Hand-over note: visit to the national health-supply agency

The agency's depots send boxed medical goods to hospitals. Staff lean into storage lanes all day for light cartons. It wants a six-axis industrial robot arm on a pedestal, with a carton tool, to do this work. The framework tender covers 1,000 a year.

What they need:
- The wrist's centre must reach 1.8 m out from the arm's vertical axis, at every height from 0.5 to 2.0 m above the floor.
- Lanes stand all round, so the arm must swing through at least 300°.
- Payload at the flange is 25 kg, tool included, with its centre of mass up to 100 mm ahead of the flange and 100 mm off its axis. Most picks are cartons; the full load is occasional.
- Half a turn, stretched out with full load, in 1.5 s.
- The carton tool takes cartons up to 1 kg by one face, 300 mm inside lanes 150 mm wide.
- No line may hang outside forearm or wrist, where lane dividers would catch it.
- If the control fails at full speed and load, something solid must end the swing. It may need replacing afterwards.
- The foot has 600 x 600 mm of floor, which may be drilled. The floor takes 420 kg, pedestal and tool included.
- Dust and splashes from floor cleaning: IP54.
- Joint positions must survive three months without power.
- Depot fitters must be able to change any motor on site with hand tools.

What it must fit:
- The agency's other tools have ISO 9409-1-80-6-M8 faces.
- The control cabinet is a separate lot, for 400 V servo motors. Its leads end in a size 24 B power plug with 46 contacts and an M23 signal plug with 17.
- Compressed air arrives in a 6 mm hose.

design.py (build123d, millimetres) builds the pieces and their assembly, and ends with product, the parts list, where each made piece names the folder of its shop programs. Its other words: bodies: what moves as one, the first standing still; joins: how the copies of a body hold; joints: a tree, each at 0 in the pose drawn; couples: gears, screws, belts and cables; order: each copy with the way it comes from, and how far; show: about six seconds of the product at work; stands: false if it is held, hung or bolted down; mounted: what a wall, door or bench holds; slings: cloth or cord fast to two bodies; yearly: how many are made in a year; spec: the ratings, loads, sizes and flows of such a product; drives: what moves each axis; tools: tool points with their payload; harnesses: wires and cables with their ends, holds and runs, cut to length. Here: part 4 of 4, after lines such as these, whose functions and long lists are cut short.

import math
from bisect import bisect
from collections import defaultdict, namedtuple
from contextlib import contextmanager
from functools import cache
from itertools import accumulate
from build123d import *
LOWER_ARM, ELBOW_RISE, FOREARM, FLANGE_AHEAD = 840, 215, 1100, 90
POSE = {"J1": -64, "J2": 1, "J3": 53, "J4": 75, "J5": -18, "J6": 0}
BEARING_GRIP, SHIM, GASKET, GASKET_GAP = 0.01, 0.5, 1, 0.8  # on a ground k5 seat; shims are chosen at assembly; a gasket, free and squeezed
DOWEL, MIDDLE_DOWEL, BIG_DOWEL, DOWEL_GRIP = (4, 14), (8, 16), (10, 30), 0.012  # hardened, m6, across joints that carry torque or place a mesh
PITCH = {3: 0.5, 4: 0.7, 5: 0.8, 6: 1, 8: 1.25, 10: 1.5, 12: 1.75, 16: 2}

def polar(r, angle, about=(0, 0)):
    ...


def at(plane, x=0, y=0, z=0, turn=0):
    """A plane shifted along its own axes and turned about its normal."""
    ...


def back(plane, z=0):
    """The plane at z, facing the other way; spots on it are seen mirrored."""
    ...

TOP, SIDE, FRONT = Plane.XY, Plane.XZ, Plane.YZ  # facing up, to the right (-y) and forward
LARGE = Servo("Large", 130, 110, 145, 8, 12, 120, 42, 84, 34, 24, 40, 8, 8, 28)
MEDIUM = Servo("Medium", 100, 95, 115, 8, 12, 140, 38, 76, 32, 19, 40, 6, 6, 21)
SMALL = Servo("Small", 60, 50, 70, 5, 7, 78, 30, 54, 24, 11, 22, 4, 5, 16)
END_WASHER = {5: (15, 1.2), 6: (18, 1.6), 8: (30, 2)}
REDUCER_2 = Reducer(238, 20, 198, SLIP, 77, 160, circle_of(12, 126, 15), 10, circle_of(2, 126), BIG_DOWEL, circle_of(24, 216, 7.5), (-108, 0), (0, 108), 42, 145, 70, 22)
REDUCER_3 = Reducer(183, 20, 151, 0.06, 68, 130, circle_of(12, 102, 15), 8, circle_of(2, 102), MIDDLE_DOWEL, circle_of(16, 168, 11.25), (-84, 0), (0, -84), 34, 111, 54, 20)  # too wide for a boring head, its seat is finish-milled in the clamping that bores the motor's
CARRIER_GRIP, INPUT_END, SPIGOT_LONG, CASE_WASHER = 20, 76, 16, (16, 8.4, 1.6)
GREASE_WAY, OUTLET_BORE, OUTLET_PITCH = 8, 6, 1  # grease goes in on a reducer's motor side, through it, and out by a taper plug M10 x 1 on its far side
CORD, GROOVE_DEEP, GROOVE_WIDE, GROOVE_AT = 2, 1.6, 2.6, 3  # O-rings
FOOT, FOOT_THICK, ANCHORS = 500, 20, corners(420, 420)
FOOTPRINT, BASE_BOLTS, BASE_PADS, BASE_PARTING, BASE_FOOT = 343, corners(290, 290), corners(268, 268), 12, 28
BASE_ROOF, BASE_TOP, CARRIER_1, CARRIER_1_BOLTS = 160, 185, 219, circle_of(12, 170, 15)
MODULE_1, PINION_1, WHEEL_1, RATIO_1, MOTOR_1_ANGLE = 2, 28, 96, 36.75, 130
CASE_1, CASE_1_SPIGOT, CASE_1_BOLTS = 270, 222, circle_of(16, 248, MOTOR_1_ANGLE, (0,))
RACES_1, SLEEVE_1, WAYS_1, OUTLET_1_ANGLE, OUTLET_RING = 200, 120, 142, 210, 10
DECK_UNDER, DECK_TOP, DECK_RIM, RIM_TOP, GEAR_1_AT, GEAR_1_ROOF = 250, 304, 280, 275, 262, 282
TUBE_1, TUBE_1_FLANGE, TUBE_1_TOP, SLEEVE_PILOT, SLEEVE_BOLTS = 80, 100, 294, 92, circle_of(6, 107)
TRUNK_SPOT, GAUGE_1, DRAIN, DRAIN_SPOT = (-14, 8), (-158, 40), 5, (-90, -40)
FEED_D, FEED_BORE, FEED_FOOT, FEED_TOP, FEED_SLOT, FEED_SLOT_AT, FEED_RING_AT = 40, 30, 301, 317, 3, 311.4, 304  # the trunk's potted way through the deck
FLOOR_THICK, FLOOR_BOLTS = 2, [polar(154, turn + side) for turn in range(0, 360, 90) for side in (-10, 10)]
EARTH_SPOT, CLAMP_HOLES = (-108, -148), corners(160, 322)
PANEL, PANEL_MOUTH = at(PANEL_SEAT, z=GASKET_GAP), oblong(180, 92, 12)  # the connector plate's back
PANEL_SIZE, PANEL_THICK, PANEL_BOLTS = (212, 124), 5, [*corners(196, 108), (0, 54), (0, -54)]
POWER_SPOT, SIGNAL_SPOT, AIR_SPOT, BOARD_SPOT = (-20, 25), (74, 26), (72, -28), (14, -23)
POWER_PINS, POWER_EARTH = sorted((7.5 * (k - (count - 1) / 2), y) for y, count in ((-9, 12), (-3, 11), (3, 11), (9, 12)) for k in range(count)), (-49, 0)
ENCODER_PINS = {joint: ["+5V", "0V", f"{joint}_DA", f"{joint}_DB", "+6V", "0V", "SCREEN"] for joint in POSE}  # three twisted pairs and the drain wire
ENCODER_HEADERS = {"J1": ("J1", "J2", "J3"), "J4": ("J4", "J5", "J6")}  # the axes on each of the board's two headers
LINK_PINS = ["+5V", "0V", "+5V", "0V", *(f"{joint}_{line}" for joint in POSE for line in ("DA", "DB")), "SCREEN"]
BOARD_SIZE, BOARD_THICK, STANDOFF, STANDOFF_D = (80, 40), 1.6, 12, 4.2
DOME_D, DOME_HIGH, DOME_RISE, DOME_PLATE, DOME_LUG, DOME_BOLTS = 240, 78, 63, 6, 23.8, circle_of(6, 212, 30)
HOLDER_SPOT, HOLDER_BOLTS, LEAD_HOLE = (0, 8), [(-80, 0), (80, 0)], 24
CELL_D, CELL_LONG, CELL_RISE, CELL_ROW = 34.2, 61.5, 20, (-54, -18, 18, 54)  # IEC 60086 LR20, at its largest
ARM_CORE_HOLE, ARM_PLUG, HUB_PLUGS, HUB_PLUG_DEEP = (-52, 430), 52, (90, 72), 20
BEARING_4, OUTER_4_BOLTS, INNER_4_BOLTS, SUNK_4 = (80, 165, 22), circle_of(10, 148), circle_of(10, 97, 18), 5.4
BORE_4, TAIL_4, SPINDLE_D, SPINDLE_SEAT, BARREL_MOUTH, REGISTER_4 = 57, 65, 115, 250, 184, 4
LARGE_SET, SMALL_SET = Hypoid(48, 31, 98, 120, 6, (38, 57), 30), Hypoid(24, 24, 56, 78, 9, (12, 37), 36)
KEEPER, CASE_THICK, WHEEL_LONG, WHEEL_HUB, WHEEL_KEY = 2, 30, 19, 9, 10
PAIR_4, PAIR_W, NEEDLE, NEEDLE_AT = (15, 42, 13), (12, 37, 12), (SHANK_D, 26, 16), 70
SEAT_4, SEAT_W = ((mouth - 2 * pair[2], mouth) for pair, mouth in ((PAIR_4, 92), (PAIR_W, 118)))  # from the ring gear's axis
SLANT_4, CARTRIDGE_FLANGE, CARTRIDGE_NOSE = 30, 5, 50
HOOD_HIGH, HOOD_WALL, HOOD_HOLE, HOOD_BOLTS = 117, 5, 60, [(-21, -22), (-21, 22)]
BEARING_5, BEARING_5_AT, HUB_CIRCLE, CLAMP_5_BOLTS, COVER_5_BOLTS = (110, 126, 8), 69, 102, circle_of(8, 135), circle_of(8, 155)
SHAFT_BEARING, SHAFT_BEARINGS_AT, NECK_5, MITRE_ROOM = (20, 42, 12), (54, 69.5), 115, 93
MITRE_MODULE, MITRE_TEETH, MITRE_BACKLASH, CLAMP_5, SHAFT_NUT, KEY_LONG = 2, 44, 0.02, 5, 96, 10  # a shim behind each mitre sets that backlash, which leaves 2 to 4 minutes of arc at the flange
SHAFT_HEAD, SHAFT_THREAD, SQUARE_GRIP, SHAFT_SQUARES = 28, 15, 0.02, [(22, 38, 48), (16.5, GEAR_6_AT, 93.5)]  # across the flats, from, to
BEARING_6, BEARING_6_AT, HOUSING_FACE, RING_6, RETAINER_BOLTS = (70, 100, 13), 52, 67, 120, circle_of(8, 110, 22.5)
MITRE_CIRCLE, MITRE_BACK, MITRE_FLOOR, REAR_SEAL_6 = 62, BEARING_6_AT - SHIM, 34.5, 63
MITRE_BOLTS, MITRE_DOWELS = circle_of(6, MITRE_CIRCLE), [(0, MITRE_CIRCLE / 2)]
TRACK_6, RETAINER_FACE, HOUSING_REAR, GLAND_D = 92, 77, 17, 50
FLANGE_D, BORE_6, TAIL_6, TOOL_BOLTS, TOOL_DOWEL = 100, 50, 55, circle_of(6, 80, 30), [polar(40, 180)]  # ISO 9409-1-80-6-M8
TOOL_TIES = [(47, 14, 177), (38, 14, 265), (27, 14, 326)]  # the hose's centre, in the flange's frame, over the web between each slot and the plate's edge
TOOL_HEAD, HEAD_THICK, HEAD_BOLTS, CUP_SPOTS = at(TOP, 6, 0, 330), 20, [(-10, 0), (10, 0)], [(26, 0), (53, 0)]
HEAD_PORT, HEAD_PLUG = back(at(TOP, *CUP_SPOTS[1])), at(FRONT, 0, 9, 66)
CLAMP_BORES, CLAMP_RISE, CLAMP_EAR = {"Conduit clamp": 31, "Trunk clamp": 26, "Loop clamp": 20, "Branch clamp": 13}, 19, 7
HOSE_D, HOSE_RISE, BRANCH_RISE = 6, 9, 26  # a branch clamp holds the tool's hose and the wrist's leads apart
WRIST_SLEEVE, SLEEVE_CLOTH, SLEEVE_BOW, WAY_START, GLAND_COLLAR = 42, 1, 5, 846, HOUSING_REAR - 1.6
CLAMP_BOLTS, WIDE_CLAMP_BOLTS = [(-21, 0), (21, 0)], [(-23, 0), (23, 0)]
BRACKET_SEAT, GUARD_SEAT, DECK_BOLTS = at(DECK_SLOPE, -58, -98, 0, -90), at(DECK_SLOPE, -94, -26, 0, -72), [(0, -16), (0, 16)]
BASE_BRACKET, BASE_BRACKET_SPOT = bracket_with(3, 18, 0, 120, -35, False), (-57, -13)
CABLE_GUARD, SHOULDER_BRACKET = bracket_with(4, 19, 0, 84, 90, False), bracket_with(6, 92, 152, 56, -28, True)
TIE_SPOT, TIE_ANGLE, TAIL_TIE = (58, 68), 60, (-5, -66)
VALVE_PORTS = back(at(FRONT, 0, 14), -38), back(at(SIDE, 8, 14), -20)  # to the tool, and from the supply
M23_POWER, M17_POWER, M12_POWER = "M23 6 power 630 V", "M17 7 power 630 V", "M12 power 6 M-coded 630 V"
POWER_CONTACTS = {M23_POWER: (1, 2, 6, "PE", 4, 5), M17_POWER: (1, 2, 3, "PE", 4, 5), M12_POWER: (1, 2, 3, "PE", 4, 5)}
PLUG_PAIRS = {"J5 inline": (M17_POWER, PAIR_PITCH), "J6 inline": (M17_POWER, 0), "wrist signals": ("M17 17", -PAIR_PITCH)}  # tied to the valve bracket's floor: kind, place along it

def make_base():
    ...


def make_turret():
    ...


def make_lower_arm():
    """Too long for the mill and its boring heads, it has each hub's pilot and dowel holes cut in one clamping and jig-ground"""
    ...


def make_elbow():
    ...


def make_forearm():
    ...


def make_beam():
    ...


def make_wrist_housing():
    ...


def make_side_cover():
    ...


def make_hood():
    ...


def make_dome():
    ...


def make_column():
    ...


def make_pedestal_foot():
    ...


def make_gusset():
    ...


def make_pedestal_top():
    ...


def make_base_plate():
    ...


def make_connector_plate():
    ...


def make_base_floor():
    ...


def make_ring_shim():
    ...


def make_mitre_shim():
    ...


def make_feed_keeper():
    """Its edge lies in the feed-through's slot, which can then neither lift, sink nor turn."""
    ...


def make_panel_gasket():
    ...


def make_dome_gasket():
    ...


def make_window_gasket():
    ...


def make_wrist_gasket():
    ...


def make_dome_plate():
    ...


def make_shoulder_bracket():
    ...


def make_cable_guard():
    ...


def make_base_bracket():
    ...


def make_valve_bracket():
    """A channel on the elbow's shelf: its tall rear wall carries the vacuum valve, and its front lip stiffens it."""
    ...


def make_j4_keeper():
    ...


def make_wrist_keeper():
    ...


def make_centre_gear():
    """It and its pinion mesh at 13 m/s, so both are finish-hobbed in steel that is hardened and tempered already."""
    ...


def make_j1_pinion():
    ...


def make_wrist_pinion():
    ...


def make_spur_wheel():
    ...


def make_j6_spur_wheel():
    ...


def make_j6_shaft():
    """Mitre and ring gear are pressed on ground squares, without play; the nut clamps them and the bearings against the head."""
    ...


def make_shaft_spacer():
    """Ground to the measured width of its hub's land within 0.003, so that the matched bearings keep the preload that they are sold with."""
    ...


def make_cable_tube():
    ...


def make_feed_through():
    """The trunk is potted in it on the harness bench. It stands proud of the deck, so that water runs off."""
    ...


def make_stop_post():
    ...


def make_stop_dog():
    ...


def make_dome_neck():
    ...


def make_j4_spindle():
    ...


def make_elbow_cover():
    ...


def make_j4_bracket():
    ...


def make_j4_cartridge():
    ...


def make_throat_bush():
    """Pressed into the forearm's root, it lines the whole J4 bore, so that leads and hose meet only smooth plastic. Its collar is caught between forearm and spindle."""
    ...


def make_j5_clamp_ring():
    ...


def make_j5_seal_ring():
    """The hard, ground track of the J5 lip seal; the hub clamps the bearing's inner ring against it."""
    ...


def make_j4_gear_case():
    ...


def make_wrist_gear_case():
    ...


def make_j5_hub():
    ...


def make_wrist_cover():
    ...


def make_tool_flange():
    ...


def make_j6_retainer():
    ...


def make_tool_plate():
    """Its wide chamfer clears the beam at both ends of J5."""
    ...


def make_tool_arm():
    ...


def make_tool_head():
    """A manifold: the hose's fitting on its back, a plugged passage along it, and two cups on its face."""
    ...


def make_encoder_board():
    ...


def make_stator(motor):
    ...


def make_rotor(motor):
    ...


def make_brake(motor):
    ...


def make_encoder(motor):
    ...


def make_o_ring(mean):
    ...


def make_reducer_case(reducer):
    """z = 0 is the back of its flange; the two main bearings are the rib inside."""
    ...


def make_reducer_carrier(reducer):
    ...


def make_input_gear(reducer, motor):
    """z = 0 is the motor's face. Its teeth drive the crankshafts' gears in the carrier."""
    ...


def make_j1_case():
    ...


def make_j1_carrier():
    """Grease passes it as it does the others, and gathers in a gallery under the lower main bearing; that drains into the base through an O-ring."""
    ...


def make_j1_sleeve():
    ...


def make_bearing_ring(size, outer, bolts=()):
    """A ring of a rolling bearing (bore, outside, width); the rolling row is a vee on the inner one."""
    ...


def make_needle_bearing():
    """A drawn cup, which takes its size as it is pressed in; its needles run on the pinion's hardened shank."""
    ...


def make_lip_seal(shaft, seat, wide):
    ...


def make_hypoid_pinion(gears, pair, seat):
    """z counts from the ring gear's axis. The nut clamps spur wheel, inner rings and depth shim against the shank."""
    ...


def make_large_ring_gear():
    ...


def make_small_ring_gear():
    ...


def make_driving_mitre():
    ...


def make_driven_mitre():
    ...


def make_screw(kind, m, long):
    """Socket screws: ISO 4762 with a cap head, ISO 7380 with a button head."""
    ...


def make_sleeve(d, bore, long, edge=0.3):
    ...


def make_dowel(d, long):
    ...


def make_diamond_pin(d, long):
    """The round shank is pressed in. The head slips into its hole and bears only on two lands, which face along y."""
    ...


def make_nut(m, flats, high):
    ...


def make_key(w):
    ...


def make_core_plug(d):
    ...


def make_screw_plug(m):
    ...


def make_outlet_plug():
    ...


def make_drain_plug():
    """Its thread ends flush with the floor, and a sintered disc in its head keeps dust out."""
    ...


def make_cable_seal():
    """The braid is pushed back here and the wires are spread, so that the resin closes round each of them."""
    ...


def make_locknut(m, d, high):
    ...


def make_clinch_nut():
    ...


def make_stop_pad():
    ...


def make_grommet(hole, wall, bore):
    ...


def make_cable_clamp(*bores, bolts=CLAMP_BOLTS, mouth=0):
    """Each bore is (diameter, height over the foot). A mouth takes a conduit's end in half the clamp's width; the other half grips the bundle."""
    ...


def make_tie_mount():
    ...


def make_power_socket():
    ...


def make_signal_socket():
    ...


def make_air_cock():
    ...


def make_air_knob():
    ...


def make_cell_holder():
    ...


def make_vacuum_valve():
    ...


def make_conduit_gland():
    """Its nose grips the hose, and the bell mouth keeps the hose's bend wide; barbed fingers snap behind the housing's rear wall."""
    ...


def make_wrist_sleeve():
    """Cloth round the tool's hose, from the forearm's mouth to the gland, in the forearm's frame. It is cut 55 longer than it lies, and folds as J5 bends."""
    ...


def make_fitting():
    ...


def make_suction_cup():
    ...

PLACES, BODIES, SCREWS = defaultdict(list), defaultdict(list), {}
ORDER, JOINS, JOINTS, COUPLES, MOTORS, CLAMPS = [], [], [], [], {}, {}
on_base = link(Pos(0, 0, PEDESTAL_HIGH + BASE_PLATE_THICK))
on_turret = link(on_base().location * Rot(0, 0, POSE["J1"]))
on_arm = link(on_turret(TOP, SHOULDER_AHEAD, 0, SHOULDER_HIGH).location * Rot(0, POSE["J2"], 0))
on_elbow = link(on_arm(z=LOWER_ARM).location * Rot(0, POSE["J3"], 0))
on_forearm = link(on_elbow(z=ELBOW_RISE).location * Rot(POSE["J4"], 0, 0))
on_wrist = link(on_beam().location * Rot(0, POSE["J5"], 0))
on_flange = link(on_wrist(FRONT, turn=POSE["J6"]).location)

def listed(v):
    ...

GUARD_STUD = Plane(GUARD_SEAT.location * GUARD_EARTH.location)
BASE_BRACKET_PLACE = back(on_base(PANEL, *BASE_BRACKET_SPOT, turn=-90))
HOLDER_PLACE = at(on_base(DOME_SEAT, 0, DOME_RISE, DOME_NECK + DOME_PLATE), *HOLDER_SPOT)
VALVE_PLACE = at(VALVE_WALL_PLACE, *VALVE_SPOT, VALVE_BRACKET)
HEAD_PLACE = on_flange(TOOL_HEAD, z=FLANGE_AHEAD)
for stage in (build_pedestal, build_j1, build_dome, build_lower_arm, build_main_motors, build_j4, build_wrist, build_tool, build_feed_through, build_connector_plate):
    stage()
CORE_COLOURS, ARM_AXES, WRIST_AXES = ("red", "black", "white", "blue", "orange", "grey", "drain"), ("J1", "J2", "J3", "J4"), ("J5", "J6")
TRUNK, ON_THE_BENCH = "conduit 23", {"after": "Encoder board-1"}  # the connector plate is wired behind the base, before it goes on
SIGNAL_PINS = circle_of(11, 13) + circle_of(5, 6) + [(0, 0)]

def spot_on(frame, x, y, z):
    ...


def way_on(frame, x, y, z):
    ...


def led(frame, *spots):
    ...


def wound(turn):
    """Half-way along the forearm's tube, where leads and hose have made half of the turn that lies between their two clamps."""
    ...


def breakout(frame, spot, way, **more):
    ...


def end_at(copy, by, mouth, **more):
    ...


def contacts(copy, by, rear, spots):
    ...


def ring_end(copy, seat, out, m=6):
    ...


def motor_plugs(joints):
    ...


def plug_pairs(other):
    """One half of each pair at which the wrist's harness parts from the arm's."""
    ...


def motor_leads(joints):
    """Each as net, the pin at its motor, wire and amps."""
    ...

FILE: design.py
def wrist_wires():
    """From each motor's plug pair on the elbow to that motor."""
    return [[net, f"{joint} inline.{pin}", *rest] for joint in WRIST_AXES for pin, (net, *rest) in zip(POWER_CONTACTS[M17_POWER], motor_leads([joint]))]


def arm_wires():
    """In the power socket the earths stand between the phases and the 24 V contacts."""
    wires = motor_leads(ARM_AXES) + [[net, pair, *rest] for net, pair, _, *rest in wrist_wires()]
    wires += [[net, f"valve.{pin}", f"AWG24 flex 600 V {colour}", 0.1] for pin, (net, colour) in enumerate((("IO+", "brown"), ("SUCK", "white"), ("IO-", "blue"), ("HELD", "black")), 1)]
    wires.sort(key=lambda wire: 0 if wire[0].endswith(("_U", "_V", "_W")) else 1 if wire[0].endswith("_PE") else 2)
    return [[net, f"power.{pin}", *rest] for pin, (net, *rest) in enumerate(wires, 1)]


def encoder_cables(start, joints):
    """From one plug to these encoders; those of the wrist go by their plug pair."""
    cables, count = [], len(CORE_COLOURS)
    for k, joint in enumerate(joints):
        end, first = ("wrist signals", count * WRIST_AXES.index(joint)) if joint in WRIST_AXES and start != "wrist signals" else (f"{joint} encoder", 0)
        cores = [[net, str(count * k + pin), str(first + pin), colour, 0.1] for pin, (net, colour) in enumerate(zip(ENCODER_PINS[joint], CORE_COLOURS), 1)]
        cables.append({"kind": "3x2x0.14 screened twisted-pair robot cable", "d": 4.8, "from": start, "to": end, "cores": cores})
    return cables


def hose(colour, start, end):
    return {"kind": f"{colour} PU hose 6x4", "d": HOSE_D, "from": start, "to": end}


PLUG_EXITS = {"J1 power": way_on(on_turret, 0, 0, 1), "J1 encoder": way_on(on_turret, *polar(-1, MOTOR_1_ANGLE), 0),
              **{f"{joint} {plug}": way for plug in ("power", "encoder")
                 for joint, way in (("J2", way_on(on_turret, -1, 0, 0)), ("J3", way_on(on_elbow, 0, 0, 1)), ("J4", way_on(on_elbow, 0, *polar(-1, 90 - SLANT_4))),
                                    ("J5", way_on(on_forearm, 0, 3, 1)), ("J6", way_on(on_forearm, 0, 1, 0)))}}
VALVE_OUT, VALVE_IN = (Plane(VALVE_PLACE.location * port.location) for port in VALVE_PORTS)
POWER_REAR = back(on_base(PANEL, *POWER_SPOT), PANEL_THICK - 8)
TIE_MOUNT_PLACE = Plane(PLACES["Tie mount"][0])
WRIST_HOLDS, HOSE_HOLDS = ({name: CLAMPS.pop(name + line) for name in ("bore", "forearm")} for line in ("", " hose"))
HARNESSES = [
    {"name": "Arm", "after": "@tool",
     "ends": {
         "power": contacts("Power socket-1", "ferrule", POWER_REAR, POWER_PINS),
         **{f"board {ref}": {"board": "Encoder board-1", "ref": ref, "keyed": f"marked {axes[0]} to {axes[-1]}", **ON_THE_BENCH} for ref, axes in ENCODER_HEADERS.items()},
         "air": end_at("Air cock-1", "fitting", back(on_base(PANEL, *AIR_SPOT), PANEL_THICK - 22), **ON_THE_BENCH),
         **motor_plugs(ARM_AXES), **plug_pairs("Wrist"),
         "valve": end_at("Vacuum valve-1", "M8 4", at(VALVE_PLACE, -2, 0, 58), exit=way_on(on_elbow, 0, 1, 0), row=way_on(on_elbow, 0, 0, 1)),
         "valve in": end_at("Vacuum valve-1", "fitting", VALVE_IN)},
     "holds": {
         **CLAMPS, "base": {**CLAMPS["base"], **ON_THE_BENCH},
         "seal": breakout(on_turret, (*TRUNK_SPOT, (FEED_FOOT + FEED_TOP) / 2), (0, 0, 1), by="Cable seal-1"),
         **{name: {"tie": "Shoulder bracket-1", "at": listed(on_turret(BRACKET_SEAT, *spot, -12.5).origin), "along": way_on(on_turret, *way)}
            for name, spot, way in (("tail", TAIL_TIE, (7, -6, -1.5)), ("deck", TIE_SPOT, (9, -5, 0.5)))},
         "hood": {"tie": "Tie mount-1", "at": listed(at(TIE_MOUNT_PLACE, 0, 13, 12).origin), "along": listed(TIE_MOUNT_PLACE.y_dir)}},
     "runs": [
         ["power", 135, "base"], ["board J1", 130, "base"], ["board J4", 125, "base"], ["air", 180, "base"],
         # The trunk lies in a loose coil round the axis, which winds and unwinds as J1 turns.
         {"via": ["base", 668, *led(on_base, (15, 92, 64), (90, 35, 50), (78, -58, 45), (0, -88, 55), (-45, -45, 90), (-12, -2, 170)), "seal", 138, "turret"], "cover": "braid"},
         {"via": ["turret", 285, *led(on_turret, (-25, 18, 375), (22, 55, 335), (32, 110, 330)), "J2 power"], "cover": "sleeve"},
         ["turret", 410, *led(on_turret, (-25, 22, 380), (20, 60, 345), (22, 130, 345)), "J2 encoder"],
         {"via": ["turret", 280, *led(on_turret, (-140, -55, 420), (-165, -30, 500), (-165, 15, 520)), "J1 power"], "cover": "red sleeve"},
         ["turret", 165, "J1 encoder"],
         {"via": ["turret", 205, *led(on_turret, (-165, -52, 375), (-170, -64, 325)), "tail", 151, *led(on_turret, (-70, -128, 294)), "deck",
                  150, *led(on_turret, (55, -205, 304)), "shoulder"], "cover": "sleeve"},
         {"via": ["shoulder", 378, *led(on_arm, (10, -218, 10), (-60, -210, 110)), "arm low"], "cover": "sleeve"},
         ["arm low", 14, "arm low conduit"], {"via": ["arm low conduit", 476, *led(on_arm, (-135, -192, 430)), "arm high conduit"], "cover": TRUNK}, ["arm high conduit", 14, "arm high"],
         {"via": ["arm high", 594, *led(on_arm, (-90, -195, 800), (-45, -200, 832)), *led(on_elbow, (40, -200, -10), (131, -190, 9), (225, -115, 55)), "elbow"], "cover": "sleeve"},
         {"via": ["elbow", 215, *led(on_elbow, (240, 55, 52), (190, 78, 22)), "neck"], "cover": "sleeve"},
         {"via": ["neck", 145, "J3 power"], "cover": "sleeve"}, ["neck", 195, "J3 encoder"],
         {"via": ["neck", 145, "hood"], "cover": "sleeve"}, {"via": ["hood", 130, "J4 power"], "cover": "sleeve"}, ["hood", 125, "J4 encoder"],
         {"via": ["neck", 210, "valve"], "cover": "sleeve"}, ["neck", 270, "valve in"],
         *({"via": ["neck", long, pair], "cover": "sleeve"} for pair, long in zip(PLUG_PAIRS, (175, 197, 220)))],
     "wires": arm_wires(),
     "cables": [*(cable for ref, axes in ENCODER_HEADERS.items() for cable in encoder_cables(f"board {ref}", axes)), hose("black", "air", "valve in")]},
    # Leads and hose are clamped side by side at both ends of the forearm's tube, near the J4 axis, and twist along it. Beyond, the leads turn away from the hose.
    {"name": "Wrist", "after": "@tool", "ends": {**plug_pairs("Arm"), **motor_plugs(WRIST_AXES)}, "holds": WRIST_HOLDS,
     "runs": [*({"via": [pair, long, "bore"], "cover": "sleeve"} for pair, long in zip(PLUG_PAIRS, (190, 200, 215))),
              {"via": ["bore", 671, *wound(0), "forearm"], "cover": "sleeve"},
              *({"via": ["forearm", long, plug], "cover": "sleeve"} for plug, long in (("J5 power", 90), ("J5 encoder", 104), ("J6 power", 100), ("J6 encoder", 109)))],
     "wires": wrist_wires(),
     "cables": encoder_cables("wrist signals", WRIST_AXES)},
    {"name": "Tool air", "after": "@tool",
     "ends": {"valve": end_at("Vacuum valve-1", "fitting", VALVE_OUT), "tool": end_at("Hose fitting-1", "fitting", at(Plane(HEAD_PLACE.location * HEAD_PORT.location), z=16))},
     # The ties on the tool are left loose enough for the hose to turn in them as J6 twists it
     "holds": {**HOSE_HOLDS, "gland": breakout(on_wrist, (52, 0, 0), (1, 0, 0), by="Conduit gland-1"),
               **{f"slot {k}": {"tie": "Tool arm-1", "at": spot_on(on_flange, *spot), "along": way_on(on_flange, 0, 0, 1)} for k, spot in enumerate(TOOL_TIES, 1)}},
     "runs": [["valve", 150, "bore", 671, *wound(180), "forearm"],
              ["forearm", 414, *led(on_forearm, (860, 8, 0), (985, SLEEVE_BOW, -2 * SLEEVE_BOW)), "gland"],
              ["gland", 145, *led(on_flange, (0, 0, 105), (24, 11, 142)), "slot 1"], ["slot 1", 89, "slot 2"], ["slot 2", 63, "slot 3"],
              ["slot 3", 90, *led(on_flange, (46, 13, 368)), "tool"]],
     "cables": [hose("white", "valve", "tool")]},
    {"name": "Signal link", **ON_THE_BENCH,
     "ends": {"socket": contacts("Signal socket-1", "solder", back(on_base(PANEL, *SIGNAL_SPOT), PANEL_THICK - 8), SIGNAL_PINS), "board": {"board": "Encoder board-1", "ref": "J2"}},
     "runs": [{"via": ["socket", 85, "board"], "cover": "twisted"}],
     "wires": [[net, f"socket.{pin}", f"board.{pin}", f"AWG26 {CORE_COLOURS[(pin - 1) % 2 + 2 * (pin > 4)]}", 0.25] for pin, net in enumerate(LINK_PINS, 1)]},
    {"name": "Plate earth", **ON_THE_BENCH,
     "ends": {"socket": contacts("Power socket-1", "ferrule", at(POWER_REAR, *POWER_EARTH), [(0, 0)]),
              "plate": ring_end("Base bracket-1", at(BASE_BRACKET_PLACE, *DECK_BOLTS[1], BASE_BRACKET.thick), listed(-BASE_BRACKET_PLACE.y_dir), 5)},
     "runs": [["socket", 75, "plate"]],
     "wires": [["PE", "socket.1", "plate.1", "AWG14 flex green-yellow"]]},
    {"name": "Cell lead", "after": "Cell holder-1",
     "ends": {"holder": end_at("Cell holder-1", "lead", Plane(HOLDER_PLACE.location * at(SIDE, 0, 12, 36).location)), "board": {"board": "Encoder board-1", "ref": "J3"}},  # its plug passes grommet, neck and base, and reaches out of the base's mouth
     "runs": [{"via": ["holder", 540, *led(on_base, (0, -200, 100), (0, -110, 100), (-60, -85, 125), (-130, -80, 125), (-135, -80, 85), (-85, -75, 70), (-95, -45, 55)), "board"], "cover": "twisted"}],
     "wires": [["CELLS", "holder.1", "board.1", "AWG24 red", 0.01], ["0V", "holder.2", "board.2", "AWG24 black", 0.01]]},
    {"name": "Bonding lead",
     "ends": {"guard": ring_end("Cap screw M6x8-2", on_turret(GUARD_STUD), way_on(on_turret, -3, -1, 0)),
              "bracket": ring_end("Shoulder bracket-1", on_turret(BRACKET_SEAT, *DECK_BOLTS[0], SHOULDER_BRACKET.thick), way_on(on_turret, -3, 1, 0))},
     "runs": [["guard", 150, *led(on_turret, (-158, -66, 355), (-150, -78, 322)), "bracket"]],
     "wires": [["PE", "guard.1", "bracket.1", "6 mm2 flex green-yellow"]]},
    {"name": "Earth lead",
     "ends": {"frame": ring_end("Base-1", on_base(TOP, *EARTH_SPOT, BASE_FOOT), [0, -1, 0]),
              "floor": {"by": "open", "at": [-90, -FOOT / 2 - 40, FOOT_THICK + 4], "out": [0, 1, 0]}},
     "runs": [["frame", 915, *led(on_base, (-96, -198, -10), (-88, -198, -200), (-90, -198, -700)), "floor"]],
     "wires": [["PE", "frame.1", "floor.1", "6 mm2 green-yellow"]]},
]


# ---------------------------------------------------------------- product
YELLOW, BLACK, CHARCOAL, GREY, PALE = "#f7d000 paint", "#1c1c1e paint", "#38363a paint", "#76797d paint", "#a9abab paint"
BRIGHT, OILED, ZINC, ANODISED, RED, PLASTIC, RUBBER = "steel", "blackened steel", "zinc steel", "aluminium", "#c0281e plastic", "black plastic", "black rubber"
SERVO_NAMES = {size: f"AC servo motor 400 V {rating}, to 5100 rpm, with 24 V brake and absolute encoder" for size, rating in (("Large", "2.5 kW 12 N m"), ("Medium", "1.5 kW 6.5 N m"), ("Small", "0.5 kW 1.6 N m"))}
UNITS = {
    "J1": "hollow cycloidal reducer 270, ratio 36.75, 1180 N m, with seal and roller main bearings for a tilting moment of 4900 N m, 9800 at a stop",
    "J2": "cycloidal reducer 238, ratio 145, 1570 N m, with main bearings and seal",
    "J3": "cycloidal reducer 183, ratio 111, 600 N m, with main bearings and seal",
    "J4": "hypoid reducer gear set 120, ratio 48, offset 31, short pinion",
    "J5": "hypoid reducer gear set 120, ratio 48, offset 31, long pinion",
    "J6": "hypoid reducer gear set 78, ratio 24, offset 24",
    "air": "bulkhead shut-off valve M14 for 6 mm hose",
    "sleeve": "protective sleeve of coated fabric, 42 across, with a snap-in cuff and a bell-mouthed polyamide gland for 6 mm hose",
}

RATINGS = {"J1": (980, 2450, 210), "J2": (1480, 3920, 210), "J3": (600, 1500, 265), "J4": (67, 200, 420), "J5": (67, 200, 420), "J6": (40, 120, 720)}  # N m rated and peak, degrees a second


def made(folder, material, finish, **more):
    return {"folder": folder, "material": material, "finish": finish, **more}


def bought(name, finish, grams, tapped_holes=None, **more):
    return {"bought": name, "finish": finish, "grams": grams, **({"threads": tapped_holes} if tapped_holes else {}), **more}


def threads(plane, m, long, spots=((0, 0),), male=False, pitch=None):
    return [{"male": male, "d": m, "pitch": pitch or PITCH[m], "from": listed(at(plane, *spot).origin), "to": listed(at(plane, *spot, -long).origin)} for spot in spots]


def copies(name, piece):
    return [Part(piece.wrapped.Moved(place.wrapped)) for place in PLACES[name]]


def screw_copies(name):
    return copies(name, make_screw(*SCREWS[name]))


if __name__ == "__main__":
    assembly = Compound(children=[
        *copies("Pedestal foot", make_pedestal_foot()),  # Pedestal foot
        *copies("Column", make_column()),  # Column
        *copies("Gusset", make_gusset()),  # Gusset
        *copies("Pedestal top", make_pedestal_top()),  # Pedestal top
        *copies("Base plate", make_base_plate()),  # Base plate
        *copies("Base", make_base()),  # Base
        *copies("Connector plate", make_connector_plate()),  # Connector plate
        *copies("Base bracket", make_base_bracket()),  # Base bracket
        *copies("Encoder board", make_encoder_board()),  # Encoder board
        *copies("Stop post", make_stop_post()),  # Stop post
        *copies("Stop dog", make_stop_dog()),  # Stop dog
        *copies("Base floor", make_base_floor()),  # Base floor
        *copies("Panel gasket", make_panel_gasket()),  # Panel gasket
        *copies("Dome gasket", make_dome_gasket()),  # Dome gasket
        *copies("Window gasket", make_window_gasket()),  # Window gasket
        *copies("Wrist gasket", make_wrist_gasket()),  # Wrist gasket
        *copies("Feed-through", make_feed_through()),  # Feed-through
        *copies("Feed keeper", make_feed_keeper()),  # Feed keeper
        *copies("Ring shim", make_ring_shim()),  # Ring shim
        *copies("Mitre shim", make_mitre_shim()),  # Mitre shim
        *copies("Shaft spacer", make_shaft_spacer()),  # Shaft spacer
        *copies("Dome neck", make_dome_neck()),  # Dome neck
        *copies("Dome plate", make_dome_plate()),  # Dome plate
        *copies("Dome", make_dome()),  # Dome
        *copies("Cable tube", make_cable_tube()),  # Cable tube
        *copies("Centre gear", make_centre_gear()),  # Centre gear
        *copies("J1 pinion", make_j1_pinion()),  # J1 pinion
        *copies("Turret", make_turret()),  # Turret
        *copies("Cable guard", make_cable_guard()),  # Cable guard
        *copies("Shoulder bracket", make_shoulder_bracket()),  # Shoulder bracket
        *copies("Lower arm", make_lower_arm()),  # Lower arm
        *copies("Elbow", make_elbow()),  # Elbow
        *copies("Elbow cover", make_elbow_cover()),  # Elbow cover
        *copies("J4 bracket", make_j4_bracket()),  # J4 bracket
        *copies("Valve bracket", make_valve_bracket()),  # Valve bracket
        *copies("J4 spindle", make_j4_spindle()),  # J4 spindle
        *copies("J4 cartridge", make_j4_cartridge()),  # J4 cartridge
        *copies("Throat bush", make_throat_bush()),  # Throat bush
        *copies("J4 keeper", make_j4_keeper()),  # J4 keeper
        *copies("J4 gear case", make_j4_gear_case()),  # J4 gear case
        *copies("Hood", make_hood()),  # Hood
        *copies("Spur wheel", make_spur_wheel()),  # Spur wheel
        *copies("J6 spur wheel", make_j6_spur_wheel()),  # J6 spur wheel
        *copies("Wrist pinion", make_wrist_pinion()),  # Wrist pinion
        *copies("Forearm", make_forearm()),  # Forearm
        *copies("Side cover", make_side_cover()),  # Side cover
        *copies("Wrist gear case", make_wrist_gear_case()),  # Wrist gear case
        *copies("Wrist keeper", make_wrist_keeper()),  # Wrist keeper
        *copies("J5 seal ring", make_j5_seal_ring()),  # J5 seal ring
        *copies("Beam", make_beam()),  # Beam
        *copies("Wrist cover", make_wrist_cover()),  # Wrist cover
        *copies("J5 clamp ring", make_j5_clamp_ring()),  # J5 clamp ring
        *copies("J5 hub", make_j5_hub()),  # J5 hub
        *copies("J6 shaft", make_j6_shaft()),  # J6 shaft
        *copies("Wrist housing", make_wrist_housing()),  # Wrist housing
        *copies("J6 retainer", make_j6_retainer()),  # J6 retainer
        *copies("Tool flange", make_tool_flange()),  # Tool flange
        *copies("Tool plate", make_tool_plate()),  # Tool plate
        *copies("Tool arm", make_tool_arm()),  # Tool arm
        *copies("Tool head", make_tool_head()),  # Tool head
        *copies("Large stator", make_stator(LARGE)),  # Large stator
        *copies("Large rotor", make_rotor(LARGE)),  # Large rotor
        *copies("Large brake", make_brake(LARGE)),  # Large brake
        *copies("Large encoder", make_encoder(LARGE)),  # Large encoder
        *copies("Medium stator", make_stator(MEDIUM)),  # Medium stator
        *copies("Medium rotor", make_rotor(MEDIUM)),  # Medium rotor
        *copies("Medium brake", make_brake(MEDIUM)),  # Medium brake
        *copies("Medium encoder", make_encoder(MEDIUM)),  # Medium encoder
        *copies("Small stator", make_stator(SMALL)),  # Small stator
        *copies("Small rotor", make_rotor(SMALL)),  # Small rotor
        *copies("Small brake", make_brake(SMALL)),  # Small brake
        *copies("Small encoder", make_encoder(SMALL)),  # Small encoder
        *copies("J1 reducer case", make_j1_case()),  # J1 reducer case
        *copies("J1 reducer carrier", make_j1_carrier()),  # J1 reducer carrier
        *copies("J1 reducer sleeve", make_j1_sleeve()),  # J1 reducer sleeve
        *copies("J2 reducer case", make_reducer_case(REDUCER_2)),  # J2 reducer case
        *copies("J2 reducer carrier", make_reducer_carrier(REDUCER_2)),  # J2 reducer carrier
        *copies("J2 input gear", make_input_gear(REDUCER_2, LARGE)),  # J2 input gear
        *copies("J3 reducer case", make_reducer_case(REDUCER_3)),  # J3 reducer case
        *copies("J3 reducer carrier", make_reducer_carrier(REDUCER_3)),  # J3 reducer carrier
        *copies("J3 input gear", make_input_gear(REDUCER_3, MEDIUM)),  # J3 input gear
        *copies("J4 hypoid pinion", make_hypoid_pinion(LARGE_SET, PAIR_4, SEAT_4)),  # J4 hypoid pinion
        *copies("J4 ring gear", make_large_ring_gear()),  # J4 ring gear
        *copies("J5 hypoid pinion", make_hypoid_pinion(LARGE_SET, PAIR_W, SEAT_W)),  # J5 hypoid pinion
        *copies("J5 ring gear", make_large_ring_gear()),  # J5 ring gear
        *copies("J6 hypoid pinion", make_hypoid_pinion(SMALL_SET, PAIR_W, SEAT_W)),  # J6 hypoid pinion
        *copies("J6 ring gear", make_small_ring_gear()),  # J6 ring gear
        *copies("Driving mitre", make_driving_mitre()),  # Driving mitre
        *copies("Driven mitre", make_driven_mitre()),  # Driven mitre
        *copies("J4 bearing inner", make_bearing_ring(BEARING_4, False, INNER_4_BOLTS)),  # J4 bearing inner
        *copies("J4 bearing outer", make_bearing_ring(BEARING_4, True, OUTER_4_BOLTS)),  # J4 bearing outer
        *copies("J5 bearing inner", make_bearing_ring(BEARING_5, False)),  # J5 bearing inner
        *copies("J5 bearing outer", make_bearing_ring(BEARING_5, True)),  # J5 bearing outer
        *copies("J6 bearing inner", make_bearing_ring(BEARING_6, False)),  # J6 bearing inner
        *copies("J6 bearing outer", make_bearing_ring(BEARING_6, True)),  # J6 bearing outer
        *copies("Pinion bearing inner", make_bearing_ring(PAIR_W, False)),  # Pinion bearing inner
        *copies("Pinion bearing outer", make_bearing_ring(PAIR_W, True)),  # Pinion bearing outer
        *copies("Cartridge bearing inner", make_bearing_ring(PAIR_4, False)),  # Cartridge bearing inner
        *copies("Cartridge bearing outer", make_bearing_ring(PAIR_4, True)),  # Cartridge bearing outer
        *copies("Needle bearing", make_needle_bearing()),  # Needle bearing
        *copies("Shaft bearing inner", make_bearing_ring(SHAFT_BEARING, False)),  # Shaft bearing inner
        *copies("Shaft bearing outer", make_bearing_ring(SHAFT_BEARING, True)),  # Shaft bearing outer
        *copies("J1 lip seal", make_lip_seal(TUBE_1, TUBE_1 + 15, 8)),  # J1 lip seal
        *copies("J4 front seal", make_lip_seal(SPINDLE_D, SPINDLE_D + 20, 12)),  # J4 front seal
        *copies("J4 rear seal", make_lip_seal(TAIL_4, TAIL_4 + 15, 6)),  # J4 rear seal
        *copies("J5 lip seal", make_lip_seal(NECK_5, NECK_5 + 10, 4)),  # J5 lip seal
        *copies("J6 front seal", make_lip_seal(TRACK_6, TRACK_6 + 10, 6)),  # J6 front seal
        *copies("J6 rear seal", make_lip_seal(TAIL_6, REAR_SEAL_6, 5)),  # J6 rear seal
        *copies("Core plug 52", make_core_plug(ARM_PLUG)),  # Core plug 52
        *copies("Core plug 72", make_core_plug(HUB_PLUGS[1])),  # Core plug 72
        *copies("Core plug 90", make_core_plug(HUB_PLUGS[0])),  # Core plug 90
        *copies("Conduit clamp", make_cable_clamp((CLAMP_BORES["Loop clamp"], CLAMP_RISE), bolts=WIDE_CLAMP_BOLTS, mouth=CLAMP_BORES["Conduit clamp"])),  # Conduit clamp
        *copies("Trunk clamp", make_cable_clamp((CLAMP_BORES["Trunk clamp"], CLAMP_RISE))),  # Trunk clamp
        *copies("Loop clamp", make_cable_clamp((CLAMP_BORES["Loop clamp"], CLAMP_RISE))),  # Loop clamp
        *copies("Branch clamp", make_cable_clamp((CLAMP_BORES["Branch clamp"], BRANCH_RISE), (HOSE_D, HOSE_RISE))),  # Branch clamp
        *copies("Tie mount", make_tie_mount()),  # Tie mount
        *copies("Power socket", make_power_socket()),  # Power socket
        *copies("Signal socket", make_signal_socket()),  # Signal socket
        *copies("Air cock", make_air_cock()),  # Air cock
        *copies("Air knob", make_air_knob()),  # Air knob
        *copies("Bulkhead nut", make_nut(14, 17, 4)),  # Bulkhead nut
        *copies("Cell holder", make_cell_holder()),  # Cell holder
        *copies("Cell", make_sleeve(CELL_D, 0, CELL_LONG, 1)),  # Cell
        *copies("Vacuum valve", make_vacuum_valve()),  # Vacuum valve
        *copies("Conduit gland", make_conduit_gland()),  # Conduit gland
        *copies("Wrist sleeve", make_wrist_sleeve()),  # Wrist sleeve
        *copies("Cable seal", make_cable_seal()),  # Cable seal
        *copies("Hose fitting", make_fitting()),  # Hose fitting
        *copies("Suction cup", make_suction_cup()),  # Suction cup
        *copies("Dowel 4", make_dowel(*DOWEL)),  # Dowel 4
        *copies("Dowel 5", make_dowel(5, 45)),  # Dowel 5
        *copies("Dowel 10", make_dowel(*BIG_DOWEL)),  # Dowel 10
        *copies("Diamond pin 4", make_diamond_pin(*DOWEL)),  # Diamond pin 4
        *copies("Diamond pin 8", make_diamond_pin(*MIDDLE_DOWEL)),  # Diamond pin 8
        *copies("Diamond pin 10", make_diamond_pin(*BIG_DOWEL)),  # Diamond pin 10
        *copies("Washer M8", make_sleeve(*CASE_WASHER, 0)),  # Washer M8
        *copies("Washer M16", make_sleeve(30, 17, 3, 0)),  # Washer M16
        *copies("End washer M5", make_sleeve(END_WASHER[5][0], 5.3, END_WASHER[5][1], 0)),  # End washer M5
        *copies("End washer M8", make_sleeve(END_WASHER[8][0], 8.4, END_WASHER[8][1], 0)),  # End washer M8
        *copies("J1 O-ring", make_o_ring(CASE_1_SPIGOT - 2 * GROOVE_DEEP + CORD)),  # J1 O-ring
        *copies("J2 O-ring", make_o_ring(REDUCER_2.spigot - 2 * GROOVE_DEEP + CORD)),  # J2 O-ring
        *copies("J3 O-ring", make_o_ring(REDUCER_3.spigot - 2 * GROOVE_DEEP + CORD)),  # J3 O-ring
        *copies("Tube O-ring", make_o_ring(TUBE_1 + GROOVE_DEEP)),  # Tube O-ring
        *copies("Feed O-ring", make_o_ring(FEED_D - 2 * GROOVE_DEEP + CORD)),  # Feed O-ring
        *copies("Outlet O-ring", make_o_ring(OUTLET_RING + CORD)),  # Outlet O-ring
        *copies("Cover O-ring", make_o_ring(BARREL_MOUTH - CORD)),  # Cover O-ring
        *copies("Large O-ring", make_o_ring(LARGE.pilot + CORD)),  # Large O-ring
        *copies("Medium O-ring", make_o_ring(MEDIUM.pilot + CORD)),  # Medium O-ring
        *copies("Small O-ring", make_o_ring(SMALL.pilot - CORD)),  # Small O-ring
        *copies("Grease plug", make_screw_plug(10)),  # Grease plug
        *copies("Outlet plug", make_outlet_plug()),  # Outlet plug
        *copies("Air plug", make_screw_plug(6)),  # Air plug
        *copies("Stop pad", make_stop_pad()),  # Stop pad
        *copies("Grommet", make_grommet(LEAD_HOLE, DOME_PLATE, 16)),  # Grommet
        *copies("Hood grommet", make_grommet(HOOD_HOLE, HOOD_WALL, SMALL.cap_d - 1)),  # Hood grommet
        *copies("Drain plug", make_drain_plug()),  # Drain plug
        *copies("Clinch nut", make_clinch_nut()),  # Clinch nut
        *copies("Standoff", make_sleeve(STANDOFF_D, 3, STANDOFF, 0)),  # Standoff
        *copies("Key 3", make_key(3)),  # Key 3
        *copies("Pinion shim", make_sleeve(PAIR_W[1] - 0.1, 26, SHIM, 0)),  # Pinion shim
        *copies("Cartridge shim", make_sleeve(PAIR_4[1] - 0.1, 30, SHIM, 0)),  # Cartridge shim
        *copies("Pinion depth shim", make_sleeve(18, PAIR_W[0] + 0.1, SHIM, 0)),  # Pinion depth shim
        *copies("Cartridge depth shim", make_sleeve(21, PAIR_4[0] + 0.1, SHIM, 0)),  # Cartridge depth shim
        *copies("Shaft shim", make_sleeve(28, SHAFT_BEARING[0] + 0.1, SHIM, 0)),  # Shaft shim
        *copies("Locknut M10", make_locknut(10, 18, 4)),  # Locknut M10
        *copies("Locknut M15", make_locknut(SHAFT_THREAD, 25, 5)),  # Locknut M15
        *screw_copies("Cap screw M4x14"),  # Cap screw M4x14
        *screw_copies("Cap screw M4x30"),  # Cap screw M4x30
        *screw_copies("Cap screw M4x40"),  # Cap screw M4x40
        *screw_copies("Cap screw M5x8"),  # Cap screw M5x8
        *screw_copies("Cap screw M5x16"),  # Cap screw M5x16
        *screw_copies("Cap screw M5x30"),  # Cap screw M5x30
        *screw_copies("Cap screw M5x35"),  # Cap screw M5x35
        *screw_copies("Cap screw M5x50"),  # Cap screw M5x50
        *screw_copies("Cap screw M6x8"),  # Cap screw M6x8
        *screw_copies("Cap screw M6x10"),  # Cap screw M6x10
        *screw_copies("Cap screw M6x12"),  # Cap screw M6x12
        *screw_copies("Cap screw M6x16"),  # Cap screw M6x16
        *screw_copies("Cap screw M6x25"),  # Cap screw M6x25
        *screw_copies("Cap screw M6x45"),  # Cap screw M6x45
        *screw_copies("Cap screw M6x55"),  # Cap screw M6x55
        *screw_copies("Cap screw M6x60"),  # Cap screw M6x60
        *screw_copies("Cap screw M6x75"),  # Cap screw M6x75
        *screw_copies("Cap screw M8x14"),  # Cap screw M8x14
        *screw_copies("Cap screw M8x25"),  # Cap screw M8x25
        *screw_copies("Cap screw M8x35"),  # Cap screw M8x35
        *screw_copies("Cap screw M8x50"),  # Cap screw M8x50
        *screw_copies("Cap screw M8x70"),  # Cap screw M8x70
        *screw_copies("Cap screw M8x100"),  # Cap screw M8x100
        *screw_copies("Cap screw M10x35"),  # Cap screw M10x35
        *screw_copies("Cap screw M12x45"),  # Cap screw M12x45
        *screw_copies("Cap screw M16x60"),  # Cap screw M16x60
        *screw_copies("Cap screw M16x80"),  # Cap screw M16x80
        *screw_copies("Button screw M3x8"),  # Button screw M3x8
        *screw_copies("Button screw M4x8"),  # Button screw M4x8
        *screw_copies("Button screw M4x10"),  # Button screw M4x10
        *screw_copies("Button screw M4x12"),  # Button screw M4x12
        *screw_copies("Button screw M4x16"),  # Button screw M4x16
        *screw_copies("Button screw M4x20"),  # Button screw M4x20
        *screw_copies("Button screw M5x10"),  # Button screw M5x10
        *screw_copies("Button screw M5x12"),  # Button screw M5x12
        *screw_copies("Button screw M5x16"),  # Button screw M5x16
        *screw_copies("Button screw M8x16"),  # Button screw M8x16
    ])

product = {
    "name": "Six-axis handling robot",
    "yearly": 1000,
    "pieces": {
        "Pedestal foot": made("pedestal_foot", "mild steel S235", GREY),
        "Column": made("column", "mild steel S235", GREY),
        "Gusset": made("gusset", "mild steel S235", GREY),
        "Pedestal top": made("pedestal_top", "mild steel S235", PALE),
        "Base plate": made("base_plate", "mild steel S235", BLACK),
        "Base": made("base", "cast iron", BLACK),
        "Connector plate": made("connector_plate", "steel DC01", BLACK),
        "Base bracket": made("base_bracket", "structural steel S355", ZINC),
        "Encoder board": made("encoder_board", "FR4", "green plastic"),
        "Stop post": made("stop_post", "structural steel S355", BLACK),
        "Stop dog": made("stop_dog", "alloy steel 42CrMo4", OILED),
        "Base floor": made("base_floor", "steel DC01", BLACK),
        "Panel gasket": made("panel_gasket", "rubber NBR", RUBBER),
        "Dome gasket": made("dome_gasket", "rubber NBR", RUBBER),
        "Window gasket": made("window_gasket", "rubber NBR", RUBBER),
        "Wrist gasket": made("wrist_gasket", "rubber NBR", RUBBER),
        "Feed-through": made("feed_through", "aluminium 6061-T6", ANODISED),
        "Feed keeper": made("feed_keeper", "structural steel S355", ZINC),
        "Ring shim": made("ring_shim", "stainless spring steel 301", BRIGHT),
        "Mitre shim": made("mitre_shim", "stainless spring steel 301", BRIGHT),
        "Shaft spacer": made("shaft_spacer", "steel C45", BRIGHT),
        "Dome neck": made("dome_neck", "aluminium 6061-T6", BLACK),
        "Dome plate": made("dome_plate", "mild steel S235", BLACK),
        "Dome": made("dome", "aluminium A356", BLACK),
        "Cable tube": made("cable_tube", "steel C45", OILED),
        "Centre gear": made("centre_gear", "alloy steel 42CrMo4", BRIGHT),
        "J1 pinion": made("j1_pinion", "alloy steel 42CrMo4", BRIGHT),
        "Turret": made("turret", "cast iron", YELLOW),
        "Cable guard": made("cable_guard", "structural steel S355", YELLOW),
        "Shoulder bracket": made("shoulder_bracket", "structural steel S355", BLACK),
        "Lower arm": made("lower_arm", "ductile iron", YELLOW),
        "Elbow": made("elbow", "aluminium A356", YELLOW),
        "Elbow cover": made("elbow_cover", "aluminium 6061-T6", CHARCOAL),
        "J4 bracket": made("j4_bracket", "structural steel S355", ZINC),
        "Valve bracket": made("valve_bracket", "structural steel S355", ZINC),
        "J4 spindle": made("j4_spindle", "steel C45", OILED),
        "J4 cartridge": made("j4_cartridge", "steel C45", OILED),
        "Throat bush": made("throat_bush", "acetal (POM)", PLASTIC),
        "J4 keeper": made("j4_keeper", "stainless spring steel 301", BRIGHT),
        "J4 gear case": made("j4_gear_case", "aluminium 6061-T6", YELLOW),
        "Hood": made("hood", "aluminium A356", YELLOW),
        "Spur wheel": made("spur_wheel", "case-hardening steel 16MnCr5", BRIGHT),
        "J6 spur wheel": made("j6_spur_wheel", "case-hardening steel 16MnCr5", BRIGHT),
        "Wrist pinion": made("wrist_pinion", "case-hardening steel 16MnCr5", BRIGHT),
        "Forearm": made("forearm", "aluminium A356", YELLOW),
        "Side cover": made("side_cover", "aluminium A356", YELLOW),
        "Wrist gear case": made("wrist_gear_case", "aluminium 6061-T6", YELLOW),
        "Wrist keeper": made("wrist_keeper", "stainless spring steel 301", BRIGHT),
        "J5 seal ring": made("j5_seal_ring", "bearing steel 100Cr6", BRIGHT),
        "Beam": made("beam", "aluminium A356", CHARCOAL),
        "Wrist cover": made("wrist_cover", "aluminium 6061-T6", CHARCOAL),
        "J5 clamp ring": made("j5_clamp_ring", "steel C45", BRIGHT),
        "J5 hub": made("j5_hub", "steel C45", OILED),
        "J6 shaft": made("j6_shaft", "alloy steel 42CrMo4", BRIGHT, threads=threads(at(TOP, z=SHAFT_NUT + 7), SHAFT_THREAD, 8.2, male=True, pitch=1)),
        "Wrist housing": made("wrist_housing", "aluminium A356", CHARCOAL),
        "J6 retainer": made("j6_retainer", "steel C45", OILED),
        "Tool flange": made("tool_flange", "steel C45", ZINC),
        "Tool plate": made("tool_plate", "aluminium 6061-T6", ANODISED),
        "Tool arm": made("tool_arm", "aluminium 6061-T6", ANODISED),
        "Tool head": made("tool_head", "aluminium 6061-T6", ANODISED),
        "Large stator": bought(SERVO_NAMES["Large"], BLACK, 8200),
        "Large rotor": bought(SERVO_NAMES["Large"], BRIGHT, 3200, threads(at(TOP, z=LARGE.shaft), LARGE.end, 2.4 * LARGE.end)),
        "Large brake": bought(SERVO_NAMES["Large"], BLACK, 2100),
        "Large encoder": bought(SERVO_NAMES["Large"], RED, 350),
        "Medium stator": bought(SERVO_NAMES["Medium"], BLACK, 4300),
        "Medium rotor": bought(SERVO_NAMES["Medium"], BRIGHT, 1700, threads(at(TOP, z=MEDIUM.shaft), MEDIUM.end, 2.4 * MEDIUM.end)),
        "Medium brake": bought(SERVO_NAMES["Medium"], BLACK, 1100),
        "Medium encoder": bought(SERVO_NAMES["Medium"], RED, 300),
        "Small stator": bought(SERVO_NAMES["Small"], BLACK, 850),
        "Small rotor": bought(SERVO_NAMES["Small"], BRIGHT, 380, threads(at(TOP, z=SMALL.shaft), SMALL.end, 2.4 * SMALL.end)),
        "Small brake": bought(SERVO_NAMES["Small"], BLACK, 330),
        "Small encoder": bought(SERVO_NAMES["Small"], RED, 120),
        "J1 reducer case": bought(UNITS["J1"], BLACK, 9600),
        "J1 reducer carrier": bought(UNITS["J1"], BRIGHT, 11400, threads(back(TOP, BASE_TOP), 12, 22, CARRIER_1_BOLTS)),
        "J1 reducer sleeve": bought(UNITS["J1"], BRIGHT, 1650, threads(at(TOP, z=GEAR_1_AT), 6, 10, SLEEVE_BOLTS)),
        "J2 reducer case": bought(UNITS["J2"], YELLOW, 6900, threads(back(TOP), 8, REDUCER_2.flange - 1, REDUCER_2.case_bolts)),
        "J2 reducer carrier": bought(UNITS["J2"], BRIGHT, 8500),
        "J2 input gear": bought(UNITS["J2"], BRIGHT, 420),
        "J3 reducer case": bought(UNITS["J3"], YELLOW, 3400, threads(back(TOP), 8, REDUCER_3.flange - 1, REDUCER_3.case_bolts)),
        "J3 reducer carrier": bought(UNITS["J3"], BRIGHT, 5500),
        "J3 input gear": bought(UNITS["J3"], BRIGHT, 300),
        "J4 hypoid pinion": bought(UNITS["J4"], BRIGHT, 105, threads(at(TOP, z=SEAT_4[1] + WHEEL_LONG + 5), 10, 7, male=True, pitch=1)),
        "J4 ring gear": bought(UNITS["J4"], BRIGHT, 230),
        "J5 hypoid pinion": bought(UNITS["J5"], BRIGHT, 160, threads(at(TOP, z=SEAT_W[1] + WHEEL_LONG + 5), 10, 7, male=True, pitch=1)),
        "J5 ring gear": bought(UNITS["J5"], BRIGHT, 230),
        "J6 hypoid pinion": bought(UNITS["J6"], BRIGHT, 210, threads(at(TOP, z=SEAT_W[1] + WHEEL_LONG + 5), 10, 7, male=True, pitch=1)),
        "J6 ring gear": bought(UNITS["J6"], BRIGHT, 260),
        "Driving mitre": bought("hardened mitre gear of a lapped pair, module 2, 44 teeth, bore 20 with a square of 22", BRIGHT, 380),
        "Driven mitre": bought("hardened mitre gear of a lapped pair, module 2, 44 teeth, bore 55", BRIGHT, 290, threads(at(TOP, z=MITRE_BACK, turn=-180 / MITRE_TEETH), 4, 8, MITRE_BOLTS)),
        "J4 bearing inner": bought("crossed-roller bearing RU124 UU, 80 x 165 x 22", OILED, 1050),
        "J4 bearing outer": bought("crossed-roller bearing RU124 UU, 80 x 165 x 22", OILED, 1560),
        "J5 bearing inner": bought("crossed-roller bearing RA11008, 110 x 126 x 8", BRIGHT, 75),
        "J5 bearing outer": bought("crossed-roller bearing RA11008, 110 x 126 x 8", BRIGHT, 75),
        "J6 bearing inner": bought("crossed-roller bearing RB7013, 70 x 100 x 13", BRIGHT, 160),
        "J6 bearing outer": bought("crossed-roller bearing RB7013, 70 x 100 x 13", BRIGHT, 190),
        "Pinion bearing inner": bought("angular-contact ball bearing 7301 B for matched pairs, 12 x 37 x 12", BRIGHT, 22),
        "Pinion bearing outer": bought("angular-contact ball bearing 7301 B for matched pairs, 12 x 37 x 12", BRIGHT, 38),
        "Cartridge bearing inner": bought("angular-contact ball bearing 7302 B for matched pairs, 15 x 42 x 13", BRIGHT, 30),
        "Cartridge bearing outer": bought("angular-contact ball bearing 7302 B for matched pairs, 15 x 42 x 13", BRIGHT, 50),
        "Needle bearing": bought("drawn-cup needle roller bearing HK2016, 20 x 26 x 16", BRIGHT, 19),
        "Shaft bearing inner": bought("angular-contact ball bearing 7004 for matched pairs, back to back with light preload, 20 x 42 x 12", BRIGHT, 27),
        "Shaft bearing outer": bought("angular-contact ball bearing 7004 for matched pairs, back to back with light preload, 20 x 42 x 12", BRIGHT, 41),
        "J1 lip seal": bought("radial lip seal NBR 80 x 95 x 8", RUBBER, 25, material="rubber NBR"),
        "J4 front seal": bought("radial lip seal NBR 115 x 135 x 12", RUBBER, 70, material="rubber NBR"),
        "J4 rear seal": bought("radial lip seal NBR 65 x 80 x 6", RUBBER, 16, material="rubber NBR"),
        "J5 lip seal": bought("radial lip seal NBR 115 x 125 x 4", RUBBER, 14, material="rubber NBR"),
        "J6 front seal": bought("radial lip seal NBR 92 x 102 x 6", RUBBER, 15, material="rubber NBR"),
        "J6 rear seal": bought("radial lip seal NBR 55 x 63 x 5", RUBBER, 7, material="rubber NBR"),
        "Core plug 52": bought("core plug DIN 443, 52", ZINC, 32),
        "Core plug 72": bought("core plug DIN 443, 72", ZINC, 60),
        "Core plug 90": bought("core plug DIN 443, 90", ZINC, 90),
        "Conduit clamp": bought("hinged end clamp for corrugated conduit 31, with a rubber-lined strain relief for its cables", PLASTIC, 28),
        "Trunk clamp": bought("hinged cable clamp with rubber lining, large", PLASTIC, 30),
        "Loop clamp": bought("hinged cable clamp with rubber lining, medium", PLASTIC, 31),
        "Branch clamp": bought("hinged twin clamp with rubber lining, for lines of 13 and 6", PLASTIC, 32),
        "Tie mount": bought("screw-on polyamide cable tie mount for M4", PLASTIC, 1),
        "Power socket": bought("heavy-duty bulkhead socket size 24 B with crimp insert 46 EE, 46 contacts and earth, 500 V 16 A", "grey paint", 300),
        "Signal socket": bought("M23 flange socket, 17 contacts", ZINC, 45),
        "Air cock": bought(UNITS["air"], ZINC, 60, threads(TOP, 14, 12, male=True, pitch=1)),
        "Air knob": bought(UNITS["air"], RED, 12),
        "Bulkhead nut": bought("bulkhead nut M14 x 1", ZINC, 4, threads(at(TOP, z=4), 14, 4, pitch=1)),
        "Cell holder": bought("clip holder for four D cells, with leads and a 0.5 A resettable fuse", PLASTIC, 70),
        "Cell": bought("alkaline D cell LR20, 1.5 V", "#b87333 paint", 140),
        "Vacuum valve": bought("vacuum ejector IP65 with solenoid valve, self-timed blow-off and vacuum switch, 24 V 2 W, M8 socket, ports for 6 mm hose", "#8fa6d0 plastic", 140),
        "Conduit gland": bought(UNITS["sleeve"], PLASTIC, 25),
        "Wrist sleeve": bought(UNITS["sleeve"], RUBBER, 35, material="fabric"),
        "Cable seal": bought("soft two-part polyurethane potting resin", RUBBER, 7, material="TPU"),
        "Hose fitting": bought("push-in fitting M6 for 6 mm hose", ZINC, 6, threads(TOP, 6, 4.5, male=True)),
        "Suction cup": bought("bellows suction cup 25 with M6 stem", "#e6ddd0 plastic", 8, threads(TOP, 6, 6, male=True)),
        "Dowel 4": bought("hardened dowel pin ISO 8734, 4 m6 x 14", BRIGHT, 1.4),
        "Dowel 5": {"bought": "ISO2338 5x45"},

        "Dowel 10": bought("hardened dowel pin ISO 8734, 10 m6 x 30", BRIGHT, 18),
        "Diamond pin 4": bought("hardened diamond locating pin, shank 4 m6 x 7, head 3.96 x 7", BRIGHT, 1.1),
        "Diamond pin 8": bought("hardened diamond locating pin, shank 8 m6 x 8, head 7.96 x 8", BRIGHT, 5.2),
        "Diamond pin 10": bought("hardened diamond locating pin, shank 10 m6 x 15, head 9.96 x 15", BRIGHT, 15),
        "Washer M8": {"bought": "ISO7089 M8"},
        "Washer M16": {"bought": "ISO7089 M16"},
        "End washer M5": bought("wide washer 5.3 x 15 x 1.2", ZINC, 1.5),
        "End washer M8": bought("wide washer 8.4 x 30 x 2", ZINC, 10),
        "J1 O-ring": bought("O-ring NBR 218 x 2", RUBBER, 2.7, material="rubber NBR"),
        "J2 O-ring": bought("O-ring NBR 194 x 2", RUBBER, 2.4, material="rubber NBR"),
        "J3 O-ring": bought("O-ring NBR 147 x 2", RUBBER, 1.8, material="rubber NBR"),
        "Tube O-ring": bought("O-ring NBR 80 x 2", RUBBER, 1, material="rubber NBR"),
        "Feed O-ring": bought("O-ring NBR 36 x 2", RUBBER, 0.5, material="rubber NBR"),
        "Outlet O-ring": bought("O-ring NBR 10 x 2", RUBBER, 0.15, material="rubber NBR"),
        "Cover O-ring": bought("O-ring NBR 180 x 2", RUBBER, 2.2, material="rubber NBR"),
        "Large O-ring": bought("O-ring NBR 110 x 2", RUBBER, 1.3, material="rubber NBR"),
        "Medium O-ring": bought("O-ring NBR 95 x 2", RUBBER, 1.1, material="rubber NBR"),
        "Small O-ring": bought("O-ring NBR 46 x 2", RUBBER, 0.6, material="rubber NBR"),
        "Grease plug": bought("screw plug M10 with bonded seal", OILED, 11, threads(TOP, 10, 8, male=True)),
        "Outlet plug": bought("taper screw plug DIN 906, M10 x 1", OILED, 4, threads(TOP, 10, 8, male=True, pitch=OUTLET_PITCH)),
        "Air plug": bought("screw plug M6 with bonded seal", ZINC, 3, threads(TOP, 6, 6, male=True)),
        "Stop pad": bought("self-adhesive urethane pad 25 x 20 x 2", RUBBER, 1.2, material="TPU"),
        "Grommet": bought("rubber grommet for a hole of 24 in 6 mm plate", RUBBER, 4, material="rubber NBR"),
        "Hood grommet": bought("rubber grommet for a hole of 60 in a 5 mm wall, bore 53", RUBBER, 9, material="rubber NBR"),
        "Drain plug": bought("drain and breather plug M5 with sintered disc, for 2 mm sheet", "brass", 2, threads(TOP, DRAIN, FLOOR_THICK, male=True)),
        "Clinch nut": {"bought": "CLINCH M6"},
        "Standoff": {"bought": "STANDOFF M3x12"},
        "Key 3": bought("parallel key DIN 6885 A 3 x 3 x 10", BRIGHT, 0.7),
        "Pinion shim": bought("shim ring DIN 988, 26 x 37 x 0.5", BRIGHT, 2.1),
        "Cartridge shim": bought("shim ring DIN 988, 30 x 42 x 0.5", BRIGHT, 2.7),
        "Pinion depth shim": bought("shim ring DIN 988, 12 x 18 x 0.5", BRIGHT, 0.6),
        "Cartridge depth shim": bought("shim ring DIN 988, 15 x 21 x 0.5", BRIGHT, 0.7),
        "Shaft shim": bought("shim ring DIN 988, 20 x 28 x 0.5", BRIGHT, 1.2),
        "Locknut M10": bought("slotted shaft nut M10 x 1 with locking patch", OILED, 5, threads(at(TOP, z=4), 10, 4, pitch=1)),
        "Locknut M15": bought("slotted shaft nut KM2, M15 x 1, with locking patch", OILED, 11, threads(at(TOP, z=5), SHAFT_THREAD, 5, pitch=1)),
        **{name: {"bought": f"{kind} M{m}x{long}", "finish": OILED} for name, (kind, m, long) in SCREWS.items()},
    },
    "bodies": dict(BODIES),
    "joins": JOINS,
    "joints": JOINTS,
    "couples": COUPLES,
    "slings": [["Wrist sleeve-1", "forearm", "wrist"]],
    "drives": [{"joint": joint, "by": [MOTORS[joint][0], MOTORS[joint][3]], "rated": rated, "peak": peak, "speed": speed, "brake": True, **({"with": "J5"} if joint == "J6" else {})}
               for joint, (rated, peak, speed) in RATINGS.items()],
    # The payload is the flange's. The two cups hold 78 N, which suits cartons of about 1.2 kg.
    "tools": [{"on": "Tool flange-1", "at": listed(on_flange(z=FLANGE_AHEAD).origin), "payload_kg": 25}],
    "harnesses": HARNESSES,
    "order": ORDER,
    "show": [
        {"move": {"J2": 12, "J3": -14, "J5": -10}, "seconds": 0.8},
        {"move": {"J2": -14, "J3": -42, "J4": -75, "J5": 85, "J6": 60}, "seconds": 1.3},
        {"move": {"J1": 172, "J2": 10, "J3": -50, "J6": 150}, "seconds": 1.6},
        {"move": {"J2": 42, "J3": -58, "J5": 70}, "seconds": 0.9},
        {"move": {joint: 0 for joint in POSE}, "seconds": 1.9},
    ],
    "stands": False,
    "mounted": ["Pedestal foot-1"],
    # Base and gear rooms are closed. The forearm's bore is open, as a hollow arm's is; the motors and plugs in it are sealed ones.
    "spec": {"grams": 380000, "ip": 54, "mates": [["Tool flange-1", "PCD 80"]],
             "flows": [{"of": "air", "bar": 0.8, "bore": 2.5, "in": listed(at(HEAD_PLACE, *CUP_SPOTS[1], -12).origin), "out": listed(at(HEAD_PLACE, *spot, HEAD_THICK + 18).origin)} for spot in CUP_SPOTS]},
}
